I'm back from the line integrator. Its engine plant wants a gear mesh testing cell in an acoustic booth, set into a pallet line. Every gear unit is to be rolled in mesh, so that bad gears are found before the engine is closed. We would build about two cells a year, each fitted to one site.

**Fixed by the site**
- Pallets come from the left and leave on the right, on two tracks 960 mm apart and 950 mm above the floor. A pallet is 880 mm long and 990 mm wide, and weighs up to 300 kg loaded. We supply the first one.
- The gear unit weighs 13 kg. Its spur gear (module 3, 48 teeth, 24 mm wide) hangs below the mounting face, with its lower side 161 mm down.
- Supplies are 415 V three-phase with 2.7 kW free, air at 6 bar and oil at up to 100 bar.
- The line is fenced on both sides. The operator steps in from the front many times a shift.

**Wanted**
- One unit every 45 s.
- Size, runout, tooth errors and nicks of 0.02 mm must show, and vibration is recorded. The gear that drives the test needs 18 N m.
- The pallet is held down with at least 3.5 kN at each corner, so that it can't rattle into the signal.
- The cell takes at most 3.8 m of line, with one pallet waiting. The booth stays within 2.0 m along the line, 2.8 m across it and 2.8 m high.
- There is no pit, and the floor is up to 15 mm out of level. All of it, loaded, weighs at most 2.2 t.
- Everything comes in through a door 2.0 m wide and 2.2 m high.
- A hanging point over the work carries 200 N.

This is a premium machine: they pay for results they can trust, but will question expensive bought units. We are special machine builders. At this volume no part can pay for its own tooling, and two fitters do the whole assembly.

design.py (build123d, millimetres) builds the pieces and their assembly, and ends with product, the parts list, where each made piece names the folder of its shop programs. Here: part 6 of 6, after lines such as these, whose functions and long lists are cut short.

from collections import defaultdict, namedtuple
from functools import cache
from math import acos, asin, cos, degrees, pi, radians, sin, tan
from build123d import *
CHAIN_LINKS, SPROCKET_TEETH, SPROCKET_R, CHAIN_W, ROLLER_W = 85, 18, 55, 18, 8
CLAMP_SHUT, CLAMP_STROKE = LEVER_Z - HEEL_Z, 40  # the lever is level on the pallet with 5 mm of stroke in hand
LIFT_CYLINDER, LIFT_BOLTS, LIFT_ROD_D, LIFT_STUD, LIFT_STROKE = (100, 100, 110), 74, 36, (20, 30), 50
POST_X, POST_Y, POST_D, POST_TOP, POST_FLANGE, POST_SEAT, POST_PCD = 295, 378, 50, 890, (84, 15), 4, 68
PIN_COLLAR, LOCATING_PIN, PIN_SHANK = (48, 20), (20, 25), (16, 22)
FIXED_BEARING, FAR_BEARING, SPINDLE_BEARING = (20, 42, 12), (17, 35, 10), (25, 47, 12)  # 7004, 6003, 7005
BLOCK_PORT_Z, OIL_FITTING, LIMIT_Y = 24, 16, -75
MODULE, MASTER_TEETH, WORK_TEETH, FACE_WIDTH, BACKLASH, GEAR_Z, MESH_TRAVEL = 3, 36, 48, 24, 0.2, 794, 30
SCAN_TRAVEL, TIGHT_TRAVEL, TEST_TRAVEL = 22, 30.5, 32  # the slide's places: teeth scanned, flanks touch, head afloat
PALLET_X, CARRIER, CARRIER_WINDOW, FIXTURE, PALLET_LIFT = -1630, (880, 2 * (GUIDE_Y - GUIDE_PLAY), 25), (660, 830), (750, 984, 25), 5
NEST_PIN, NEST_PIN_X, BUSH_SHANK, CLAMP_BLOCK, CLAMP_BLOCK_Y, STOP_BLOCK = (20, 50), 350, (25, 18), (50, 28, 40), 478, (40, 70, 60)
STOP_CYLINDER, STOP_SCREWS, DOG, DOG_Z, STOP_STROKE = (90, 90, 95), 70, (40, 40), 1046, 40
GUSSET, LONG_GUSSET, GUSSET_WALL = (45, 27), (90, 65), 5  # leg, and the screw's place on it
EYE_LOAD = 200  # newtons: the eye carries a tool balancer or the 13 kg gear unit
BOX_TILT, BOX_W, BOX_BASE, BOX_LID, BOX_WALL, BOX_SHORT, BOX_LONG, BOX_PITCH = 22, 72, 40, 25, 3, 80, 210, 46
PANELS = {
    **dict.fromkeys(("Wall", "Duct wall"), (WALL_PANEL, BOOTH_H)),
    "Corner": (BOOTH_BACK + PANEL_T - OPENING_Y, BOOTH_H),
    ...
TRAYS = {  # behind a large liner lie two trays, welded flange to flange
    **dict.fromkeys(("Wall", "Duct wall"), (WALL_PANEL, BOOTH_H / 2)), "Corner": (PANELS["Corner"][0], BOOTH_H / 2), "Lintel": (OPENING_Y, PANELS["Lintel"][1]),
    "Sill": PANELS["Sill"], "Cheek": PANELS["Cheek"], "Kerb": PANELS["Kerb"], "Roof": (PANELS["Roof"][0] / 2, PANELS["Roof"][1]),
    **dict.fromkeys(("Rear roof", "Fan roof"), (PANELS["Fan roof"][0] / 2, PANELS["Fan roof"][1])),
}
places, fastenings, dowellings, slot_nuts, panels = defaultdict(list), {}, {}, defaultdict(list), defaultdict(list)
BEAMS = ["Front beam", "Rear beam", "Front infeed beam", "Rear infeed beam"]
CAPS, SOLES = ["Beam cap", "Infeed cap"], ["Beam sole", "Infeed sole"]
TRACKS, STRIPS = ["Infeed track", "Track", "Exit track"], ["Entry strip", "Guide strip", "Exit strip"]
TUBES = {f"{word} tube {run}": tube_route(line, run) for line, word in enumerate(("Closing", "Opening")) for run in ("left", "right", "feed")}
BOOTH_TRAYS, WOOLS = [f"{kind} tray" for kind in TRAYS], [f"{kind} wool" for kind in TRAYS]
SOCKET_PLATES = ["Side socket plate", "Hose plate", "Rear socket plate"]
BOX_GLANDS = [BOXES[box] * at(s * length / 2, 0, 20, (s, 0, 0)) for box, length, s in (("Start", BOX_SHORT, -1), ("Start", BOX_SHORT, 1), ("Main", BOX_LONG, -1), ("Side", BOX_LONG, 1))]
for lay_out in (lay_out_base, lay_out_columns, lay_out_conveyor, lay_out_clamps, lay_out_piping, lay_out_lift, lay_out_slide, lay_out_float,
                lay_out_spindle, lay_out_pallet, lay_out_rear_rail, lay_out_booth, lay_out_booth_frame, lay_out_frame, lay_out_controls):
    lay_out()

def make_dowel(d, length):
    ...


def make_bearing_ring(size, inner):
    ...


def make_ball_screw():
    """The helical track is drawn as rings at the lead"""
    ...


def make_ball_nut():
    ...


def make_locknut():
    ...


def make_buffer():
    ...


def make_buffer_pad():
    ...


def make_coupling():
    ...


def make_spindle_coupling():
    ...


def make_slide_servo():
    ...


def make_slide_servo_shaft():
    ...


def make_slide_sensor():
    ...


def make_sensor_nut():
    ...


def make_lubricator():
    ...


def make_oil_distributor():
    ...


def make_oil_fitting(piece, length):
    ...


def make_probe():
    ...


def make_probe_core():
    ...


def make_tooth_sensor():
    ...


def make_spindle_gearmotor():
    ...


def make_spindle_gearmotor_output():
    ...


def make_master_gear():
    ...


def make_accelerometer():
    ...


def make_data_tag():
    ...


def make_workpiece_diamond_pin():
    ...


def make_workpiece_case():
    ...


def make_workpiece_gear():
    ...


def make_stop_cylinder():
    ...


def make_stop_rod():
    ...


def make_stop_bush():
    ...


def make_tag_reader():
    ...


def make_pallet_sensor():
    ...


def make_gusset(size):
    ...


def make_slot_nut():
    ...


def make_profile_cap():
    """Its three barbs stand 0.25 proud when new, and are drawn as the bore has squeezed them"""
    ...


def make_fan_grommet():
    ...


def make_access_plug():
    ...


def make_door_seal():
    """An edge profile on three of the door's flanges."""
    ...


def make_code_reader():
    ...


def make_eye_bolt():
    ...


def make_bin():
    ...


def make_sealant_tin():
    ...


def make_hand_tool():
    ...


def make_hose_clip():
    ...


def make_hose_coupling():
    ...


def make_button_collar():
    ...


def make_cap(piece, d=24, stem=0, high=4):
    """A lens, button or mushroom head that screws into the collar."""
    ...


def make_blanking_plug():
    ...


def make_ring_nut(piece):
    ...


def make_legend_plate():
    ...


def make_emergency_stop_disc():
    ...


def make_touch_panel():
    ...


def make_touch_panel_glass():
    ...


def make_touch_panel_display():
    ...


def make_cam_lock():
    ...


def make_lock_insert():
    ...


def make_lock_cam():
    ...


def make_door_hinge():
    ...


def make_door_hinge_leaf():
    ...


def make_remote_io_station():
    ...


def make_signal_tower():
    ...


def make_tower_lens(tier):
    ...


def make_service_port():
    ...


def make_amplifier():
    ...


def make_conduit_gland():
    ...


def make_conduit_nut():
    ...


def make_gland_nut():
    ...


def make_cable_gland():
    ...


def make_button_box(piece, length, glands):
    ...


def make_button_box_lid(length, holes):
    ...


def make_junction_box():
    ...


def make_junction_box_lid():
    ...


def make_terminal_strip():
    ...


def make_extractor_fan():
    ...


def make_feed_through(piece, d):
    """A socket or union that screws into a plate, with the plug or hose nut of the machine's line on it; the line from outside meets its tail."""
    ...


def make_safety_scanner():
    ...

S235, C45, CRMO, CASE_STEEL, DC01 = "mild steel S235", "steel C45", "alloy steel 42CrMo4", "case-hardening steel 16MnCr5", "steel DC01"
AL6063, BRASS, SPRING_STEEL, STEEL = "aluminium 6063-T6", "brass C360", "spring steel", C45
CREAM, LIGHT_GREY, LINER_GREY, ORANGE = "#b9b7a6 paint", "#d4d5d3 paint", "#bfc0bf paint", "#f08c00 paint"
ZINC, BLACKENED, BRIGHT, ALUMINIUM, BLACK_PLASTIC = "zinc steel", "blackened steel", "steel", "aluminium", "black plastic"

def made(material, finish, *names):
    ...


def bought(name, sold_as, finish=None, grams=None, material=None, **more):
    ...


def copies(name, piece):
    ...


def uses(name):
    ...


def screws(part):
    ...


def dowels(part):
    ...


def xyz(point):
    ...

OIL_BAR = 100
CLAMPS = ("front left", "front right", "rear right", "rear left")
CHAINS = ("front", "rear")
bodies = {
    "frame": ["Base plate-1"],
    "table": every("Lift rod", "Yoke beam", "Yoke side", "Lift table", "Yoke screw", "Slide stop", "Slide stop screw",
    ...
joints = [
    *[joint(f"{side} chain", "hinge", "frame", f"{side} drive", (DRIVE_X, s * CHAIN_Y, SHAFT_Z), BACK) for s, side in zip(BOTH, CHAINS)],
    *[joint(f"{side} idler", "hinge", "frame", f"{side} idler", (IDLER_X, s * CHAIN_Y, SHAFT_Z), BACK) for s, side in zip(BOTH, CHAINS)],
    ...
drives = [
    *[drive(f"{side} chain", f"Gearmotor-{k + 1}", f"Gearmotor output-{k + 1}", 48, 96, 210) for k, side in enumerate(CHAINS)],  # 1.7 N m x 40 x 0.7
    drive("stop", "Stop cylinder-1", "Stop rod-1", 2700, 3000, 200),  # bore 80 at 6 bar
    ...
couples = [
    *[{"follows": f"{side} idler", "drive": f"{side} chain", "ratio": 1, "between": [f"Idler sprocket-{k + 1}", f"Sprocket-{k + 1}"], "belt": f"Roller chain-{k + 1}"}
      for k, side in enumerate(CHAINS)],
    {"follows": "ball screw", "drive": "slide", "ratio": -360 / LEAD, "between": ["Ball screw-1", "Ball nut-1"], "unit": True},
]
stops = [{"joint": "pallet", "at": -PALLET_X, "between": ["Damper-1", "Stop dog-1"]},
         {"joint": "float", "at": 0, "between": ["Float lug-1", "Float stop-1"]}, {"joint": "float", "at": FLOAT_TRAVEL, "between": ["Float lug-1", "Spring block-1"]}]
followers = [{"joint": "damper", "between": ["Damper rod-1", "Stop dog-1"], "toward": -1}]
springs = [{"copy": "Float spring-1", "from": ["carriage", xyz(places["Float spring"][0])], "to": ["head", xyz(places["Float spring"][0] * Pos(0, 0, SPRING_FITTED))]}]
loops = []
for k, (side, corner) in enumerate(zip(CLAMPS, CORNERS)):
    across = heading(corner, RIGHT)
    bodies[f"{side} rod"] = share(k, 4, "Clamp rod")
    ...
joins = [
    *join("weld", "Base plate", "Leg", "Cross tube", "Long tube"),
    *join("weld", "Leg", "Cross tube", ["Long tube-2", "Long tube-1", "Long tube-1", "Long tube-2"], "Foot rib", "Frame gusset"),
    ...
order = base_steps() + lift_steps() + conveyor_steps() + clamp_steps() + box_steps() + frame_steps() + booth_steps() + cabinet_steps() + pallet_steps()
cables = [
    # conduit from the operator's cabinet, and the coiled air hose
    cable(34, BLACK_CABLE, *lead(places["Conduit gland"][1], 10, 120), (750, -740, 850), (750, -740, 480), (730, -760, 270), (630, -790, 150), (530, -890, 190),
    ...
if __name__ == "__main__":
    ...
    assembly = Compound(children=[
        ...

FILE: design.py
        *copies("Pallet pin", make_dowel(*NEST_PIN)),  # Pallet pin
        *dowels("Post dowel"),  # Post dowel
        *dowels("Pin dowel"),  # Pin dowel
        *dowels("Workpiece dowel"),  # Workpiece dowel
        *copies("Workpiece diamond pin", make_workpiece_diamond_pin()),  # Workpiece diamond pin
        *copies("Ball screw", make_ball_screw()),  # Ball screw
        *copies("Ball nut", make_ball_nut()),  # Ball nut
        *copies("Fixed bearing inner ring", make_bearing_ring(FIXED_BEARING, True)),  # Fixed bearing inner ring
        *copies("Fixed bearing outer ring", make_bearing_ring(FIXED_BEARING, False)),  # Fixed bearing outer ring
        *copies("Far bearing inner ring", make_bearing_ring(FAR_BEARING, True)),  # Far bearing inner ring
        *copies("Far bearing outer ring", make_bearing_ring(FAR_BEARING, False)),  # Far bearing outer ring
        *copies("Spindle bearing inner ring", make_bearing_ring(SPINDLE_BEARING, True)),  # Spindle bearing inner ring
        *copies("Spindle bearing outer ring", make_bearing_ring(SPINDLE_BEARING, False)),  # Spindle bearing outer ring
        *copies("Locknut", make_locknut()),  # Locknut
        *copies("Buffer", make_buffer()),  # Buffer
        *copies("Buffer pad", make_buffer_pad()),  # Buffer pad
        *copies("Coupling", make_coupling()),  # Coupling

        *copies("Slide servo", make_slide_servo()),  # Slide servo
        *copies("Slide servo shaft", make_slide_servo_shaft()),  # Slide servo shaft
        *copies("Slide sensor", make_slide_sensor()),  # Slide sensor
        *copies("Sensor nut", make_sensor_nut()),  # Sensor nut
        *copies("Lubricator", make_lubricator()),  # Lubricator
        *copies("Oil distributor", make_oil_distributor()),  # Oil distributor
        *copies("Oil fitting", make_oil_fitting("Oil fitting", OIL_FITTING)),  # Oil fitting
        *copies("Oil nipple", make_oil_fitting("Oil nipple", 10)),  # Oil nipple
        *copies("Probe", make_probe()),  # Probe
        *copies("Probe core", make_probe_core()),  # Probe core
        *copies("Tooth sensor", make_tooth_sensor()),  # Tooth sensor
        *copies("Spindle gearmotor", make_spindle_gearmotor()),  # Spindle gearmotor
        *copies("Spindle gearmotor output", make_spindle_gearmotor_output()),  # Spindle gearmotor output
        *copies("Spindle coupling", make_spindle_coupling()),  # Spindle coupling
        *copies("Master gear", make_master_gear()),  # Master gear
        *copies("Accelerometer", make_accelerometer()),  # Accelerometer
        *copies("Data tag", make_data_tag()),  # Data tag
        *copies("Workpiece case", make_workpiece_case()),  # Workpiece case
        *copies("Workpiece gear", make_workpiece_gear()),  # Workpiece gear
        *copies("Stop cylinder", make_stop_cylinder()),  # Stop cylinder
        *copies("Stop rod", make_stop_rod()),  # Stop rod
        *copies("Stop bush", make_stop_bush()),  # Stop bush
        *copies("Tag reader", make_tag_reader()),  # Tag reader
        *copies("Pallet sensor", make_pallet_sensor()),  # Pallet sensor
        *copies("Gusset", make_gusset(GUSSET)),  # Gusset
        *copies("Long gusset", make_gusset(LONG_GUSSET)),  # Long gusset
        *copies("Slot nut", make_slot_nut()),  # Slot nut
        *copies("Profile cap", make_profile_cap()),  # Profile cap
        *copies("Code reader", make_code_reader()),  # Code reader
        *copies("Eye bolt", make_eye_bolt()),  # Eye bolt
        *copies("Bin", make_bin()),  # Bin
        *copies("Sealant tin", make_sealant_tin()),  # Sealant tin
        *copies("Hand tool", make_hand_tool()),  # Hand tool
        *copies("Hose clip", make_hose_clip()),  # Hose clip
        *copies("Hose coupling", make_hose_coupling()),  # Hose coupling
        *copies("Button collar", make_button_collar()),  # Button collar
        *copies("Green lamp", make_cap("Green lamp")),  # Green lamp
        *copies("Red lamp", make_cap("Red lamp")),  # Red lamp
        *copies("Red button", make_cap("Red button")),  # Red button
        *copies("Yellow button", make_cap("Yellow button")),  # Yellow button
        *copies("Green button", make_cap("Green button")),  # Green button
        *copies("Orange button", make_cap("Orange button")),  # Orange button
        *copies("Selector knob", make_cap("Selector knob")),  # Selector knob
        *copies("Black mushroom", make_cap("Black mushroom", 40, 8, 10)),  # Black mushroom
        *copies("Emergency stop button", make_cap("Emergency stop button", 40, 12, 16)),  # Emergency stop button
        *copies("Blanking plug", make_blanking_plug()),  # Blanking plug
        *copies("Door nut", make_ring_nut("Door nut")),  # Door nut
        *copies("Box nut", make_ring_nut("Box nut")),  # Box nut
        *copies("Cabinet nut", make_ring_nut("Cabinet nut")),  # Cabinet nut
        *copies("Legend plate", make_legend_plate()),  # Legend plate
        *copies("Emergency stop disc", make_emergency_stop_disc()),  # Emergency stop disc
        *copies("Touch panel", make_touch_panel()),  # Touch panel
        *copies("Touch panel glass", make_touch_panel_glass()),  # Touch panel glass
        *copies("Touch panel display", make_touch_panel_display()),  # Touch panel display
        *copies("Cam lock", make_cam_lock()),  # Cam lock
        *copies("Lock insert", make_lock_insert()),  # Lock insert
        *copies("Lock cam", make_lock_cam()),  # Lock cam
        *copies("Door hinge", make_door_hinge()),  # Door hinge
        *copies("Door hinge leaf", make_door_hinge_leaf()),  # Door hinge leaf
        *copies("Door seal", make_door_seal()),  # Door seal
        *copies("Access plug", make_access_plug()),  # Access plug
        *copies("Remote IO station", make_remote_io_station()),  # Remote IO station
        *copies("Signal tower", make_signal_tower()),  # Signal tower
        *copies("Green tower lens", make_tower_lens(0)),  # Green tower lens
        *copies("Amber tower lens", make_tower_lens(1)),  # Amber tower lens
        *copies("Red tower lens", make_tower_lens(2)),  # Red tower lens
        *copies("Service port", make_service_port()),  # Service port
        *copies("Amplifier", make_amplifier()),  # Amplifier
        *copies("Conduit gland", make_conduit_gland()),  # Conduit gland
        *copies("Conduit nut", make_conduit_nut()),  # Conduit nut
        *copies("Cable gland", make_cable_gland()),  # Cable gland
        *copies("Cabinet gland", make_cable_gland()),  # Cabinet gland
        *copies("Gland nut", make_gland_nut()),  # Gland nut
        *copies("Start box", make_button_box("Start box", BOX_SHORT, BOX_GLANDS[:2])),  # Start box
        *copies("Start box lid", make_button_box_lid(BOX_SHORT, 1)),  # Start box lid
        *copies("Main box", make_button_box("Main box", BOX_LONG, BOX_GLANDS[2:3])),  # Main box
        *copies("Main box lid", make_button_box_lid(BOX_LONG, 4)),  # Main box lid
        *copies("Side box", make_button_box("Side box", BOX_LONG, BOX_GLANDS[3:])),  # Side box
        *copies("Side box lid", make_button_box_lid(BOX_LONG, 4)),  # Side box lid
        *copies("Junction box", make_junction_box()),  # Junction box
        *copies("Junction box lid", make_junction_box_lid()),  # Junction box lid
        *copies("Terminal strip", make_terminal_strip()),  # Terminal strip
        *copies("Extractor fan", make_extractor_fan()),  # Extractor fan
        *copies("Fan grommet", make_fan_grommet()),  # Fan grommet
        *copies("Safety scanner", make_safety_scanner()),  # Safety scanner
        *copies("Panel socket", make_feed_through("Panel socket", 26)),  # Panel socket
        *copies("Oil union", make_feed_through("Oil union", 24)),  # Oil union
        *copies("Air union", make_feed_through("Air union", 20)),  # Air union
        *screws("Earth screw"),  # Earth screw
        *screws("Column screw"),  # Column screw
        *screws("Beam screw"),  # Beam screw
        *screws("Bracket screw"),  # Bracket screw
        *screws("Track screw"),  # Track screw
        *screws("Guide plate screw"),  # Guide plate screw
        *screws("Guide strip screw"),  # Guide strip screw
        *screws("Sprocket cover screw"),  # Sprocket cover screw
        *screws("Sprocket set screw"),  # Sprocket set screw
        *screws("Gearmotor set screw"),  # Gearmotor set screw
        *screws("Gearmotor screw"),  # Gearmotor screw
        *screws("Idler screw"),  # Idler screw
        *screws("Tension screw"),  # Tension screw
        *screws("Sensor box screw"),  # Sensor box screw
        *screws("Clamp plate screw"),  # Clamp plate screw
        *screws("Cylinder screw"),  # Cylinder screw
        *screws("Link post screw"),  # Link post screw
        *screws("Clamp pad screw"),  # Clamp pad screw
        *screws("Guard screw"),  # Guard screw
        *screws("Valve block screw"),  # Valve block screw
        *screws("Wall screw"),  # Wall screw
        *screws("Wall jack screw"),  # Wall jack screw
        *screws("Lift rail screw"),  # Lift rail screw
        *screws("Table screw"),  # Table screw
        *screws("Lift cylinder screw"),  # Lift cylinder screw
        *screws("Post screw"),  # Post screw
        *screws("Post flange screw"),  # Post flange screw
        *screws("Slide rail screw"),  # Slide rail screw
        *screws("Head plate screw"),  # Head plate screw
        *screws("Distributor screw"),  # Distributor screw
        *screws("Motor bracket screw"),  # Motor bracket screw
        *screws("Ball nut screw"),  # Ball nut screw
        *screws("Nut block screw"),  # Nut block screw
        *screws("Bearing cover screw"),  # Bearing cover screw
        *screws("Servo screw"),  # Servo screw
        *screws("Sensor bracket screw"),  # Sensor bracket screw
        *screws("Lubricator screw"),  # Lubricator screw
        *screws("Housing screw"),  # Housing screw
        *screws("Gearbox screw"),  # Gearbox screw
        *screws("Spindle cap screw"),  # Spindle cap screw
        *screws("Gear screw"),  # Gear screw
        *screws("Stop block screw"),  # Stop block screw
        *screws("Clamp block screw"),  # Clamp block screw
        *screws("Data tag screw"),  # Data tag screw
        *screws("Workpiece screw"),  # Workpiece screw
        *screws("Stop shelf screw"),  # Stop shelf screw
        *screws("Stop cylinder screw"),  # Stop cylinder screw
        *screws("Stop dog screw"),  # Stop dog screw
        *screws("Tag reader screw"),  # Tag reader screw
        *screws("Trim screw"),  # Trim screw
        *screws("Cage screw"),  # Cage screw
        *screws("Plate bolt"),  # Plate bolt
        *screws("Gusset screw"),  # Gusset screw
        *screws("Frame screw"),  # Frame screw
        *screws("Sheet screw"),  # Sheet screw
        *screws("Reader plate screw"),  # Reader plate screw
        *screws("Code reader screw"),  # Code reader screw
        *screws("Eye plate screw"),  # Eye plate screw
        *screws("Bin screw"),  # Bin screw
        *screws("Lock cam screw"),  # Lock cam screw
        *screws("Hinge screw"),  # Hinge screw
        *screws("Cabinet screw"),  # Cabinet screw
        *screws("Station screw"),  # Station screw
        *screws("Shelf screw"),  # Shelf screw
        *screws("Box screw"),  # Box screw
        *screws("Junction box screw"),  # Junction box screw
        *screws("Lid screw"),  # Lid screw
    ])

    product = {
        "name": "Gear mesh testing cell",
        "yearly": 2,
        "pieces": {
            **made(S235, CREAM, "Base plate", "Leg", "Cross tube", "Long tube", "Foot plate", "Foot rib", "Frame gusset", "Column", "Box column",
                   "Column foot", "Column head", "Column rib", "Column pad", "Stand leg", "Stand tie", "Bracket back", "Bracket rib", "Bracket shelf",
                   "Bracket web", "Bracket gusset", *BEAMS, *CAPS, *SOLES, "Splice plate", "Guide plate", "End plate", "Motor plate",
                   "Guide wall", "Wall flange", "Wall rib", "Wall middle rib", "Motor bracket", "Yoke beam", "Yoke side", "Box spacer",
                   "Start box shelf", "Main box shelf", "Side box shelf", "Tag reader post", "Reader plate", "Eye plate"),
            **made(S235, ZINC, "Tension block", "Clamp plate", "Closing tube left", "Closing tube right", "Closing tube feed", "Opening tube left",
                   "Opening tube right", "Opening tube feed", "Guide shoe", "Shoe rib", "Lift table", "Saddle", "Head plate", "Fixture plate", "Stop upright",
                   "Stop shelf", "Stop flange", "Tag holder", "Pallet sensor plate", "Post flange", *SOCKET_PLATES),
            **made(S235, BRIGHT, *TRACKS, *STRIPS),
            **made(DC01, BRIGHT, "Guide shim"),
            **made(S235, BLACKENED, "Rail stop", "Slide stop", "Float lug", "Spring block", "Float stop", "Limit flag", "Bearing cover", "Sensor bracket",
                   "Far bearing block", "Spindle stand", "Gearbox flange", "Pallet carrier", "Spindle cap"),
            **made(S235, LIGHT_GREY, "Duct sleeve", "Roof bar"),
            **made(SPRING_STEEL, BRIGHT, "Float spring"),
            **made(C45, BRIGHT, "Wear strip", "Drive shaft", "Post", "Nut block", "Spindle housing", "Spindle", "Inner spacer", "Outer spacer",
                   "Gear spacer", "Gear washer"),
            **made(C45, BLACKENED, "Clamp block", "Stop block", "Stop dog"),
            **made(CRMO, ZINC, "Link post", "Clamp lever", "Clamp link"),
            **made(CASE_STEEL, BRIGHT, "Rest pad", "Locating pin", "Diamond pin", "Pallet bush"),
            **made(BRASS, "brass", "Clamp pad"),
            **made(DC01, ORANGE, "Guard hood", "Guard side", "Sprocket cover", "Sprocket cover floor", "Sprocket cover lid"),
            **made(DC01, CREAM, "Tag reader guard", "Shade"),
            **made(DC01, "dark grey paint", "Rear shade"),
            **made(DC01, LIGHT_GREY, "Cabinet shell", "Cabinet floor", "Cabinet roof", "Cabinet door", *BOOTH_TRAYS, "Booth post", "Side floor angle",
                   "Rear floor angle", "Side eaves strip", "Rear eaves strip", "Rear seam strip", "Roof seam strip",
                   "Upper seam strip", "Lower seam strip", "Upper opening frame", "Lower opening frame", "Side skirt", "Rear skirt", "Side cove",
                   "Rear cove", "Corner angle", "Cage flange", "Cage side", "Cage bottom"),
            **made(AL6063, ALUMINIUM, "Front frame post", "Rear frame post", "Side beam", "Arm beam", "Arm upright", "Crossbar", "Crossbar stub",
                   "Top stub", "Hanger"),
            **made("foam", "black foam", "Foam block"),
            **bought("Levelling foot", "levelling foot M20, pad 80 with a hole for a floor anchor", BLACKENED, 700, STEEL),
            **bought("Levelling nut", "ISO4032 M20", BLACKENED),
            **bought("Wall jack nut", "ISO4032 M10", BLACKENED),
            **bought("Shade nut", "ISO4032 M8", BLACKENED),
            **bought("Plate nut", "ISO4032 M6", ZINC),
            **bought("Plate washer", "ISO7089 M6", ZINC),
            **bought("Roller chain", "accumulating roller chain, 19.05 mm pitch, side rollers 24 at every second pin", BLACKENED, 17000, STEEL),
            **bought("Sprocket", "sprocket 18 teeth, 19.05 mm pitch, bore 25 H7 with keyway", BLACKENED, 1300, STEEL),
            **bought("Sprocket key", "parallel key DIN 6885 A 8x7x32", BRIGHT, None, STEEL),
            **bought("Gearmotor key", "parallel key DIN 6885 A 8x7x50", BRIGHT, None, STEEL),
            **bought("Gear key", "parallel key DIN 6885 A 8x7x18", BRIGHT, None, STEEL),
            **bought("Idler sprocket", "idler sprocket 18 teeth, 19.05 mm pitch, with sealed ball bearing on a sleeve for M12", BLACKENED, 950, STEEL),
            **bought("Idler sleeve", "idler sprocket 18 teeth, 19.05 mm pitch, with sealed ball bearing on a sleeve for M12", BRIGHT, 170, STEEL),
            **bought("Gearmotor", "AC motor 415 V 250 W, 1400 rpm, with encoder and hollow shaft worm gearbox 40:1", "#3b5f86 paint", 10000),
            **bought("Gearmotor output", "AC motor 415 V 250 W, 1400 rpm, with encoder and hollow shaft worm gearbox 40:1", BRIGHT, 1100, STEEL),
            **bought("Sensor box", "sensor distribution box 116 x 108 x 70, 24 V", "#c9cbc8 plastic", 350, "ABS"),
            **bought("Clamp cylinder", "compact hydraulic cylinder, bore 40, stroke 40, 100 bar, eye rod, with two position switches", ALUMINIUM, 1700),
            **bought("Clamp rod", "compact hydraulic cylinder, bore 40, stroke 40, 100 bar, eye rod, with two position switches", "chrome", 450, STEEL),
            **bought("Heel pin", "hardened clevis pin 12 x 24 with groove", BRIGHT, None, STEEL),
            **bought("Link pin", "hardened clevis pin 12 x 40 with groove", BRIGHT, None, STEEL),
            **bought("Heel clip", "DIN6799 9"),
            **bought("Link clip", "DIN6799 9"),
            **bought("Closing elbow", "cutting ring stud elbow 10 L, G1/4", ZINC, 90, STEEL),
            **bought("Opening elbow", "cutting ring stud elbow 10 L, G1/4", ZINC, 90, STEEL),
            **bought("Tee", "cutting ring tee 10 L", ZINC, 110, STEEL),
            **bought("Valve block", "hydraulic valve block 24 V 30 W with pilot check valves and pressure switch", BLACKENED, 5500),
            **bought("Manifold", "hydraulic manifold, two through passages, 250 bar", BLACKENED, 2900, STEEL),
            **bought("Lift rail", "profile rail guide size 20, 220 long, two blocks", BRIGHT, 480, STEEL),
            **bought("Lift block", "profile rail guide size 20, 220 long, two blocks", BRIGHT, 300, STEEL),
            **bought("Slide rail", "profile rail guide size 20, 480 long, two blocks", BRIGHT, 1060, STEEL),
            **bought("Slide block", "profile rail guide size 20, 480 long, two blocks", BRIGHT, 300, STEEL),
            **bought("Float rail", "profile rail guide size 20, 290 long, two flanged blocks with low-friction seals", BRIGHT, 640, STEEL),
            **bought("Float block", "profile rail guide size 20, 290 long, two flanged blocks with low-friction seals", BRIGHT, 400, STEEL),
            **bought("Lift cylinder", "compact hydraulic cylinder, bore 63, stroke 50, 100 bar, with load-holding valve and position transducer", ALUMINIUM, 3600),
            **bought("Lift rod", "compact hydraulic cylinder, bore 63, stroke 50, 100 bar, with load-holding valve and position transducer", "chrome", 1190, STEEL),
            **bought("Earth lug", "ring terminal M6 for a 10 mm2 earth lead", "copper", 8, "copper"),
            **bought("Damper", "hydraulic shock absorber M20x1.5, stroke 12, 25 J, with return spring and locknut", BLACKENED, 140, STEEL),
            **bought("Damper rod", "hydraulic shock absorber M20x1.5, stroke 12, 25 J, with return spring and locknut", "chrome", 30, STEEL),
            **bought("Pallet pin", "ISO2338 20x50"),
            **bought("Ball screw", "ball screw 25 x 10, ends machined, preloaded flanged nut with wipers", BRIGHT, 950, STEEL),
            **bought("Ball nut", "ball screw 25 x 10, ends machined, preloaded flanged nut with wipers", BRIGHT, 1100, STEEL),
            **bought("Fixed bearing inner ring", "angular contact ball bearing 7004, 20 x 42 x 12", BRIGHT, 25),
            **bought("Fixed bearing outer ring", "angular contact ball bearing 7004, 20 x 42 x 12", BRIGHT, 45),
            **bought("Far bearing inner ring", "BEARING 6003", BRIGHT),
            **bought("Far bearing outer ring", "BEARING 6003", BRIGHT),
            **bought("Spindle bearing inner ring", "sealed spindle bearing 7005 P4, 25 x 47 x 12, of a matched pair with light preload", BRIGHT, 30),
            **bought("Spindle bearing outer ring", "sealed spindle bearing 7005 P4, 25 x 47 x 12, of a matched pair with light preload", BRIGHT, 50),
            **bought("Locknut", "precision locknut M20x1", BLACKENED, 40, STEEL),
            **bought("Buffer", "urethane buffer ring 40 x 27 x 7", "black rubber", 6, "TPU"),
            **bought("Buffer pad", "urethane buffer pad 50 x 20 x 7", "black rubber", 8, "TPU"),
            **bought("Coupling", "disc coupling 44 x 48 with clamp hubs, bores 15 and 19", ALUMINIUM, 170),
            **bought("Slide servo", "AC servo motor 100 flange, 1500 W, 4.8 N m, 3000 rpm, absolute encoder", "black paint", 4500),
            **bought("Slide servo shaft", "AC servo motor 100 flange, 1500 W, 4.8 N m, 3000 rpm, absolute encoder", BRIGHT, 390, STEEL),
            **bought("Slide sensor", "inductive sensor M12, 24 V, range 8 mm", "chrome", 40),
            **bought("Sensor nut", "sensor nut M12x1", "chrome", 4, STEEL),
            **bought("Lubricator", "automatic lubricator 24 V 2 W, 120 ml", BLACK_PLASTIC, 450),
            **bought("Oil distributor", "oil distributor, five outlets", "brass", 190),
            **bought("Oil fitting", "push-in fitting M6 for a 4 mm tube", "brass", 5, BRASS),
            **bought("Oil nipple", "oil nipple M6", "brass", 3, BRASS),
            **bought("Probe", "LVDT displacement probe M12x1 with a free core, range 16 mm, resolution 0.5 um", BRIGHT, 55),
            **bought("Probe core", "LVDT displacement probe M12x1 with a free core, range 16 mm, resolution 0.5 um", BRIGHT, 7),
            **bought("Tooth sensor", "laser distance sensor 24 V 1 W, range 300 mm, spot 0.5 mm", "#33342f plastic", 70),
            **bought("Spindle gearmotor", "AC servo gearmotor 400 W with absolute encoder and right-angle planetary gearbox 16:1, 18 N m at its output", "black paint", 3600),
            **bought("Spindle gearmotor output", "AC servo gearmotor 400 W with absolute encoder and right-angle planetary gearbox 16:1, 18 N m at its output", BRIGHT, 140, STEEL),
            **bought("Spindle coupling", "backlash-free jaw coupling 55 x 58 with clamp hubs, bores 14 and 20, 60 N m", ALUMINIUM, 300),
            **bought("Master gear", "master gear DIN 3970, module 3, 36 teeth, hardened, flanks and bore ground to grade 3", BRIGHT, 1600, "tool steel O1"),
            **bought("Accelerometer", "IEPE accelerometer with M6 stud", BRIGHT, 25),
            **bought("Data tag", "RFID data carrier for mounting on steel", BLACK_PLASTIC, 20),
            **bought("Workpiece case", "customer's gear unit under test", ALUMINIUM, 7500),
            **bought("Workpiece gear", "customer's gear unit under test", BRIGHT, 5400, STEEL),
            **bought("Stop cylinder", "pneumatic stopper cylinder, bore 80, stroke 40, 6 bar, with two position switches", ALUMINIUM, 1500),
            **bought("Stop rod", "pneumatic stopper cylinder, bore 80, stroke 40, 6 bar, with two position switches", "chrome", 600, STEEL),
            **bought("Stop bush", "plain bush 25 x 32 x 40 with an oil hole", "brass", 110, "phosphor bronze"),
            **bought("Tag reader", "RFID read head 24 V 2 W", "#3d4c57 plastic", 200),
            **bought("Pallet sensor", "inductive sensor M18, 24 V, range 12 mm", "#e8641b plastic", 70),
            **bought("Gusset", "die-cast gusset 45 x 45, slot 10", ALUMINIUM, 55),
            **bought("Long gusset", "die-cast gusset 45 x 90, slot 10", ALUMINIUM, 150),
            **bought("Slot nut", "sliding slot nut M8, slot 10", ZINC, 18, STEEL),
            **bought("Profile cap", "end cap 45 x 45", "dark grey plastic", 8, "PA6"),
            **bought("Code reader", "code reader 24 V 3 W", "#33342f plastic", 200),
            **bought("Eye bolt", "eye bolt DIN 580 M12, shank cut to 17", ZINC, 180, STEEL),
            **bought("Bin", "stacking bin 150 x 230 x 124", "#1420a0 plastic", 260, "PP"),
            **bought("Sealant tin", "tin of sealant, 500 ml", "#4a1d12 paint", 500, prop=True),
            **bought("Hand tool", "rubber mallet", "black rubber", 300, prop=True),
            **bought("Hose clip", "spring clip for a 22 mm coupling", BLACK_PLASTIC, 25, "PA6"),
            **bought("Hose coupling", "air quick coupling with blow nozzle and spiral bend guard", "chrome", 160),
            **bought("Button collar", "22 mm operator collar with contact block, 24 V", "chrome", 45),
            **bought("Green lamp", "green lens head for a 22 mm operator", "#16e08a plastic", 4, "PC"),
            **bought("Red lamp", "red lens head for a 22 mm operator", "#f01818 plastic", 4, "PC"),
            **bought("Red button", "red button head for a 22 mm operator", "#a0121e plastic", 4, "PC"),
            **bought("Yellow button", "yellow button head for a 22 mm operator", "#e8b90c plastic", 4, "PC"),
            **bought("Green button", "green button head for a 22 mm operator", "#0c7040 plastic", 4, "PC"),
            **bought("Orange button", "orange button head for a 22 mm operator", "#ee6a12 plastic", 4, "PC"),
            **bought("Selector knob", "selector knob head for a 22 mm operator", "#151515 plastic", 4, "PC"),
            **bought("Black mushroom", "black mushroom head for a 22 mm operator", "#2a2a2e plastic", 15, "PC"),
            **bought("Emergency stop button", "emergency stop button head for a 22 mm operator", "#b3152b plastic", 15, "PC"),
            **bought("Blanking plug", "blanking plug 22 mm", "#3a3a3a plastic", 8, "PA6"),
            **bought("Door nut", "ring nut M22x1.5", BLACK_PLASTIC, 4, "PA6"),
            **bought("Box nut", "ring nut M22x1.5", BLACK_PLASTIC, 4, "PA6"),
            **bought("Cabinet nut", "ring nut M22x1.5", BLACK_PLASTIC, 4, "PA6"),
            **bought("Legend plate", "legend holder 30 x 45", BLACK_PLASTIC, 2, "ABS"),
            **bought("Emergency stop disc", "yellow backing disc 60", "#f0b800 plastic", 4, "ABS"),
            **bought("Touch panel", "7 inch touch panel with eight keys, 24 V 6 W", "#8d8f90 plastic", 640),
            **bought("Touch panel glass", "7 inch touch panel with eight keys, 24 V 6 W", "#566274 plastic", 100),
            **bought("Touch panel display", "7 inch touch panel with eight keys, 24 V 6 W", "#e6e4e0 plastic", 40),
            **bought("Cam lock", "quarter turn lock with double bit insert and friction ring", "#c9cbc8 plastic", 30),
            **bought("Lock insert", "quarter turn lock with double bit insert and friction ring", "chrome", 20),
            **bought("Lock cam", "cam 36 long with lead-in ramps and a square hole of 8, for a quarter turn lock", ZINC, 20, S235),
            **bought("Door hinge", "continuous hinge, 300 long, opening 120 degrees", BLACKENED, 390, S235),
            **bought("Door hinge leaf", "continuous hinge, 300 long, opening 120 degrees", BLACKENED, 65, S235),
            **bought("Door seal", "edge seal 4 x 7 for 1.5 mm sheet", "grey rubber", 25, "rubber EPDM"),
            **bought("Access plug", "blind grommet for a 16 mm hole", "#d4d5d3 rubber", 2, "rubber EPDM"),
            **bought("Remote IO station", "remote input and output station with safety inputs, 24 V 10 W", "#6f777d plastic", 600),
            **bought("Signal tower", "signal tower on a pole, three tiers, 24 V 5 W", "white plastic", 350),
            **bought("Green tower lens", "signal tower on a pole, three tiers, 24 V 5 W", "green plastic", 50),
            **bought("Amber tower lens", "signal tower on a pole, three tiers, 24 V 5 W", "orange plastic", 50),
            **bought("Red tower lens", "signal tower on a pole, three tiers, 24 V 5 W", "red plastic", 50),
            **bought("Service port", "panel socket RJ45 with cap, 22 mm", "#c9cbc8 plastic", 30),
            **bought("Amplifier", "sensor amplifier 24 V 4 W", "#c9cbc8 plastic", 400),
            **bought("Conduit gland", "conduit fitting M40", BLACK_PLASTIC, 50, "PA6"),
            **bought("Conduit nut", "locknut M40x1.5", BLACK_PLASTIC, 10, "PA6"),
            **bought("Cable gland", "GLAND M16", BLACK_PLASTIC),
            **bought("Cabinet gland", "GLAND M16", BLACK_PLASTIC),
            **bought("Gland nut", "locknut M16x1.5", BLACK_PLASTIC, 2, "PA6"),
            **bought("Start box", "push button enclosure, 1 hole", BLACK_PLASTIC, 70, "PC"),
            **bought("Start box lid", "push button enclosure, 1 hole", "#dcd9c8 plastic", 60, "PC"),
            **bought("Main box", "push button enclosure, 4 holes", BLACK_PLASTIC, 220, "PC"),
            **bought("Main box lid", "push button enclosure, 4 holes", "#dcd9c8 plastic", 150, "PC"),
            **bought("Side box", "push button enclosure, 4 holes", BLACK_PLASTIC, 220, "PC"),
            **bought("Side box lid", "push button enclosure, 4 holes", "#dcd9c8 plastic", 150, "PC"),
            **bought("Junction box", "steel terminal box 200 x 300 x 120 with eight M12 sockets", "#b9bbb8 paint", 2000, DC01),
            **bought("Junction box lid", "steel terminal box 200 x 300 x 120 with eight M12 sockets", "#b9bbb8 paint", 750, DC01),
            **bought("Terminal strip", "terminal blocks on a DIN rail", "grey plastic", 350),
            **bought("Extractor fan", "axial extractor fan 200, 230 V 40 W", "dark grey paint", 3200),
            **bought("Fan grommet", "square rubber grommet 32 for a 6 mm cable", "black rubber", 9, "rubber EPDM"),
            **bought("Safety scanner", "safety laser scanner 24 V 7 W, field 3 m, two outputs, PL d", "#e8b90c plastic", 670),
            **bought("Panel socket", "supply connector M22x1.5, wall inlet for 415 V, 230 V, 24 V or signals, with a keyed plug and cable clamp", "chrome", 120),
            **bought("Oil union", "bulkhead union M22x1.5 with hose nut, 250 bar", ZINC, 160, STEEL),
            **bought("Air union", "bulkhead union M22x1.5 with hose nut, 16 bar", "brass", 110, BRASS),
            **bought("Side patch", "perforated steel sheet Rv 3-5, 1.5 thick, 130 x 120", LINER_GREY, 125, DC01),
            **bought("Rear patch", "perforated steel sheet Rv 3-5, 1.5 thick, 60 x 150", LINER_GREY, 70, DC01),
            **{f"{kind} wool": {"bought": f"mineral wool slab 60 kg/m3, {w:.0f} x {h:.0f}", "finish": "yellow felt", "material": "mineral wool", "grams": round(w * h * 0.0053)}
               for kind, (w, h) in TRAYS.items()},
            **{f"{kind} liner": {"bought": f"perforated steel sheet Rv 3-5 with plain margins, 1.5 thick, {w:.0f} x {h:.0f}", "finish": LINER_GREY, "material": DC01, "grams": round(w * h * 0.0079)}
               for kind, (w, h) in PANELS.items()},
            **{name: {"bought": f"ISO2338 {pin.d}x{pin.length}"} for name, pin in dowellings.items() if name == uses(name)[0]},
            **bought("Workpiece diamond pin", "diamond locating pin, hardened, head 9.9 x 12, shank 10 x6, 20 long", BRIGHT, 16, STEEL),
            **{name: {"bought": f.standard, "finish": ZINC if f.standard.startswith("TAPPING") else ORANGE if name == "Guard screw" else BLACKENED}
               for name, f in fastenings.items() if name == uses(name)[0]},
        },
        "bodies": bodies, "joins": joins, "joints": joints, "stops": stops, "loops": loops, "couples": couples, "followers": followers, "springs": springs,
        "drives": drives, "cables": cables, "order": order,
        "tools": [{"on": "Locating pin-1", "at": [0, 0, POST_TOP + PIN_COLLAR[1]], "payload_kg": 300}],  # all four posts share the pallet
        "show": [
            {"move": {"stop": STOP_STROKE}, "seconds": 0.3},
            {"move": {**{f"{side} chain": degrees(-PALLET_X / SPROCKET_R) for side in CHAINS}, "pallet": -PALLET_X}, "seconds": 2},
            {"move": {"lift": LIFT_STROKE - PALLET_LIFT}, "seconds": 0.7},
            {"move": {"lift": LIFT_STROKE, "fixture": PALLET_LIFT}, "seconds": 0.2},
            {"move": {f"{side} clamp": round(CLAMP_SHUT, 2) for side in CLAMPS}, "seconds": 0.8},
            {"move": {"slide": -SCAN_TRAVEL}, "seconds": 0.4},
            {"move": {"spindle": 180 / MASTER_TEETH}, "seconds": 0.2},  # half a pitch: a gap to the tooth that the sensor has found
            {"move": {"slide": -TIGHT_TRAVEL}, "seconds": 0.3},
            {"move": {"slide": -TEST_TRAVEL, "float": TEST_TRAVEL - TIGHT_TRAVEL}, "seconds": 0.2},
            {"move": {"spindle": 180 / MASTER_TEETH + 360 * WORK_TEETH / MASTER_TEETH, "workpiece": -360}, "seconds": 1.6, "steady": True},
        ],
        # lined up first, then reamed together for their dowels
        "tolerances": {"together": [["Motor bracket", "Lift table"], ["Far bearing block", "Lift table"], ["Bracket back", "Column pad"], ["Wall flange", "Base plate"],
                                    ["Nut block", "Saddle"], ["Spindle stand", "Head plate"]]},
        "spec": {
            "grams": 1720000,
            "volts": 415, "watts": 2700,
            "loads": [{"joint": "rear chain", "newton_metres": 48}, {"joint": "spindle", "newton_metres": 18}, {"in": "Closing tube left-1", "bar": OIL_BAR},
                      {"on": "Eye bolt-1", "newtons": EYE_LOAD}],
            "flows": [{"of": "oil", "bar": OIL_BAR, "in": xyz(Vector(TUBES[f"{word} tube feed"][-1]) + Vector(0, -5, 0)),
                       "out": xyz(places[f"{word} elbow"][0] * Pos(0, 0, -5)), "bore": 5} for word in ("Closing", "Opening")],
        },
    }
